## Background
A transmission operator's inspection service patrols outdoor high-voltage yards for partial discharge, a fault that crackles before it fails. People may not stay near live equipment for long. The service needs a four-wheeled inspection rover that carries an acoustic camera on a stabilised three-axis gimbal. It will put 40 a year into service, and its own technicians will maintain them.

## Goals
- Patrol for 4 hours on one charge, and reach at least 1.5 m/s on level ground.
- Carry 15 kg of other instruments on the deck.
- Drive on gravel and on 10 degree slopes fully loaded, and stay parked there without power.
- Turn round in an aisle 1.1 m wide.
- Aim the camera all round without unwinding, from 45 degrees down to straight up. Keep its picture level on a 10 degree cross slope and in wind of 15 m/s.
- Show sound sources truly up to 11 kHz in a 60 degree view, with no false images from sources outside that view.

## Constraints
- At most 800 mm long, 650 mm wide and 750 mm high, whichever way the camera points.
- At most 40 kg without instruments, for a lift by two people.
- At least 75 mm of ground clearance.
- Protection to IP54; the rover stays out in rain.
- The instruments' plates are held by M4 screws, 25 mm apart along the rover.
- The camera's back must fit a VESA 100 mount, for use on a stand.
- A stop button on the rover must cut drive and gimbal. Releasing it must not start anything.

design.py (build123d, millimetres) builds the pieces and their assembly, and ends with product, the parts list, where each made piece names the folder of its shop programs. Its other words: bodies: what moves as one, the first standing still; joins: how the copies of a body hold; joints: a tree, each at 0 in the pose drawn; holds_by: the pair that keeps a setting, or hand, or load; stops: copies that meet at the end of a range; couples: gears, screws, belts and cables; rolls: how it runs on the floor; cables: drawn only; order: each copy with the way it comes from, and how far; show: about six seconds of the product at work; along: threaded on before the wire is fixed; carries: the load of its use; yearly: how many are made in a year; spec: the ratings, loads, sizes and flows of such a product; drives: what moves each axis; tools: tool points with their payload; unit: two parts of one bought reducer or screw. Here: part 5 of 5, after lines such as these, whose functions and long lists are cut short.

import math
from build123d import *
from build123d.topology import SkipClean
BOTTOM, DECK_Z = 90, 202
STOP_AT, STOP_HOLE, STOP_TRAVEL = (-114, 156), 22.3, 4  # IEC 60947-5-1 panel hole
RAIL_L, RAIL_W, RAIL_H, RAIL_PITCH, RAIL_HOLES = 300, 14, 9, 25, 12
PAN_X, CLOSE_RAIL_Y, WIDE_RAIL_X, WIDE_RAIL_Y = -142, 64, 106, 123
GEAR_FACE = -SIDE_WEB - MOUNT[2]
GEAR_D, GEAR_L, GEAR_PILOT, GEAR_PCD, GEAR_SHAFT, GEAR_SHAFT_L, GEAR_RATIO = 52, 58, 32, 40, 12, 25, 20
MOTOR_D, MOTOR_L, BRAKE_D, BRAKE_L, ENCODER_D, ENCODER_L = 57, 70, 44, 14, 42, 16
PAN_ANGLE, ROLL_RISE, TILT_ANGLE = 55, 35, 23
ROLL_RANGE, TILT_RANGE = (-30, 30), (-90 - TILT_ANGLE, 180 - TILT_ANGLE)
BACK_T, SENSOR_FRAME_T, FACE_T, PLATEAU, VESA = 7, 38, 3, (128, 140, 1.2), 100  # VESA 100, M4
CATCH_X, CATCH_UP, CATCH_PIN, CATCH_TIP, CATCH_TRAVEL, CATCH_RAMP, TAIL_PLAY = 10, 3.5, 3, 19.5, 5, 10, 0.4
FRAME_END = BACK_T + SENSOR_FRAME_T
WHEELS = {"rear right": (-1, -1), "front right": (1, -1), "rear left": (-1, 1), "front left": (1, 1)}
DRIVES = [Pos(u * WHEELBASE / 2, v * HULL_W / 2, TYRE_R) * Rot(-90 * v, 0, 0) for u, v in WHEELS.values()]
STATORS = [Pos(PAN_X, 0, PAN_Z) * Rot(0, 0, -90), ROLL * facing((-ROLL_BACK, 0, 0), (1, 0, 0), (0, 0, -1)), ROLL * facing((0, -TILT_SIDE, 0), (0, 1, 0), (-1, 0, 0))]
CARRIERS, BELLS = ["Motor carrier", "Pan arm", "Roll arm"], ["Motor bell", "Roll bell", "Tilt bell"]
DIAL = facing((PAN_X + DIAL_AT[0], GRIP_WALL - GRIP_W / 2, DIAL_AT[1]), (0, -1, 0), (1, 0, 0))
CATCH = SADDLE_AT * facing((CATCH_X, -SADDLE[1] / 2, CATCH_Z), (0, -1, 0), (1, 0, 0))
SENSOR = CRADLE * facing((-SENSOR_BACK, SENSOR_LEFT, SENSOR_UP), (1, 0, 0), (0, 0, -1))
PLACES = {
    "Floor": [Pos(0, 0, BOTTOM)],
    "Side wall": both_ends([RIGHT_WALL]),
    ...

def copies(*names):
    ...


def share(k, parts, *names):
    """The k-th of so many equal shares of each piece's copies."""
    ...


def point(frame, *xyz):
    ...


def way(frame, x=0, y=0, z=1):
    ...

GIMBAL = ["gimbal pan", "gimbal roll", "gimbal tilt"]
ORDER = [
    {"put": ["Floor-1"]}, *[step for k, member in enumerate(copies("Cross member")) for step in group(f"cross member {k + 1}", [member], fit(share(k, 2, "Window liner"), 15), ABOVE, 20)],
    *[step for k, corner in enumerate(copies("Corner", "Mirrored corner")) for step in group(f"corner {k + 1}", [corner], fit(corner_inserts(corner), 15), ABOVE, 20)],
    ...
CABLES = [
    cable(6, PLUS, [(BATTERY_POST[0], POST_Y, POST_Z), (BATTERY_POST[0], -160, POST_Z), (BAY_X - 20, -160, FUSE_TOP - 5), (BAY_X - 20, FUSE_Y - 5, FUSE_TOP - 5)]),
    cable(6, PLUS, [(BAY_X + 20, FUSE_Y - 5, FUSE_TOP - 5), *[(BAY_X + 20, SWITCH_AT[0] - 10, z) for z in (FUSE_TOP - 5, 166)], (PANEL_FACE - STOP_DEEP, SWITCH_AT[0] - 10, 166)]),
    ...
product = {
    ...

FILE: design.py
    # Roll and tilt end at hard stops, 2 degrees before which the controller halts them. Arms, saddle and shoe slide 2 mm each way between stops for balancing, and are drawn balanced and clamped
    "joints": [
        *[{"name": f"{name} {part}", "type": "hinge", "on": "hull", "moves": f"{name} {part}", "at": point(drive, 0, 0, z), "axis": [0, 1, 0]}
          for part, z in (("wheel", 9), ("rotor", GEAR_FACE - GEAR_L - MOTOR_L / 2)) for name, drive in zip(WHEELS, DRIVES)],
        {"name": "gimbal pan", "type": "hinge", "on": "hull", "moves": "pan link", "at": point(STATORS[0], 0, 0, 16), "axis": [0, 0, 1]},
        {"name": "gimbal roll", "type": "hinge", "on": "pan link", "moves": "roll link", "at": point(STATORS[1], 0, 0, 16), "axis": way(STATORS[1]), "range": list(ROLL_RANGE)},
        {"name": "gimbal tilt", "type": "hinge", "on": "roll link", "moves": "tilt link", "at": point(STATORS[2], 0, 0, 16), "axis": way(STATORS[2], z=-1), "range": list(TILT_RANGE)},
        {"name": "dial", "type": "hinge", "on": "hull", "moves": "dial", "at": point(DIAL, 0, 0, 3), "axis": [0, -1, 0], "holds_by": ["Dial encoder-1", "Dial encoder shaft-1"]},
        {"name": "stop button", "type": "slide", "on": "hull", "moves": "stop head", "at": point(PLACES["Stop button head"][0], 0, 0, 2), "axis": [1, 0, 0], "range": [0, STOP_TRAVEL], "holds_by": ["Stop button body-1", "Stop button head-1"]},
        {"name": "safety catch", "type": "slide", "on": "tilt link", "moves": "catch pin", "at": point(CATCH, 0, 0, 0), "axis": way(CATCH), "range": [0, CATCH_TRAVEL], "holds_by": ["Safety catch-1", "Safety catch pin-1"]},
    ],
    "stops": [{"joint": GIMBAL[k], "at": end, "between": copies(CARRIERS[k], BELLS[k])} for k, ends in ((1, ROLL_RANGE), (2, TILT_RANGE)) for end in ends],
    "couples": [{"follows": f"{name} rotor", "drive": f"{name} wheel", "ratio": GEAR_RATIO, "between": share(k, 4, "Wheel motor rotor", "Gearbox output"), "unit": True} for k, name in enumerate(WHEELS)],
    "drives": [
        *[{"joint": f"{name} wheel", "by": share(k, 4, "Wheel motor", "Wheel motor rotor"), "rated": 5.4, "peak": 14, "speed": 900, "brake": True} for k, name in enumerate(WHEELS)],
        *[{"joint": name, "by": share(k, 3, "Gimbal stator", "Gimbal magnet ring"), "rated": 0.42, "peak": 1, "speed": 360} for k, name in enumerate(GIMBAL)],
    ],
    "rolls": {"along": [1, 0, 0], "wheels": [[f"{name} wheel", f"Tyre-{k + 1}"] for k, name in enumerate(WHEELS)]},
    "tools": [
        {"on": "Sensor face-1", "at": point(SENSOR, 0, 0, FRAME_END + FACE_T), "payload_kg": 0},
        {"on": "Rail-3", "at": [WIDE_RAIL_X, 0, DECK_Z + RAIL_H], "payload_kg": 15},
    ],
    "carries": [{"on": copies("Rail"), "newtons": 150}],
    "cables": CABLES,
    "order": ORDER,
    "show": [
        {"move": {"roll": 400, "gimbal tilt": -TILT_ANGLE}, "seconds": 1.5},
        {"move": {"gimbal pan": -130, "gimbal tilt": 30}, "seconds": 1.3},
        {"move": {"gimbal roll": 25, "gimbal tilt": -50}, "seconds": 0.8},
        {"move": {"gimbal pan": 60, "gimbal roll": -25, "gimbal tilt": 45}, "seconds": 1.4},
        {"move": {"roll": 0, "gimbal pan": 0, "gimbal roll": 0, "gimbal tilt": 0}, "seconds": 1.5},
    ],
    "spec": {
        "size": [698, 585, 616], "grams": 30000,
        "volts": 25.2, "watts": 105, "run_hours": 4, "ip": 54,  # of hull, computer and camera; the gimbal has labyrinths, rubber-sealed bearings and lacquered boards, and drains on to the deck
        "mates": [["Sensor back-1", "VESA 100"]],
    },
}
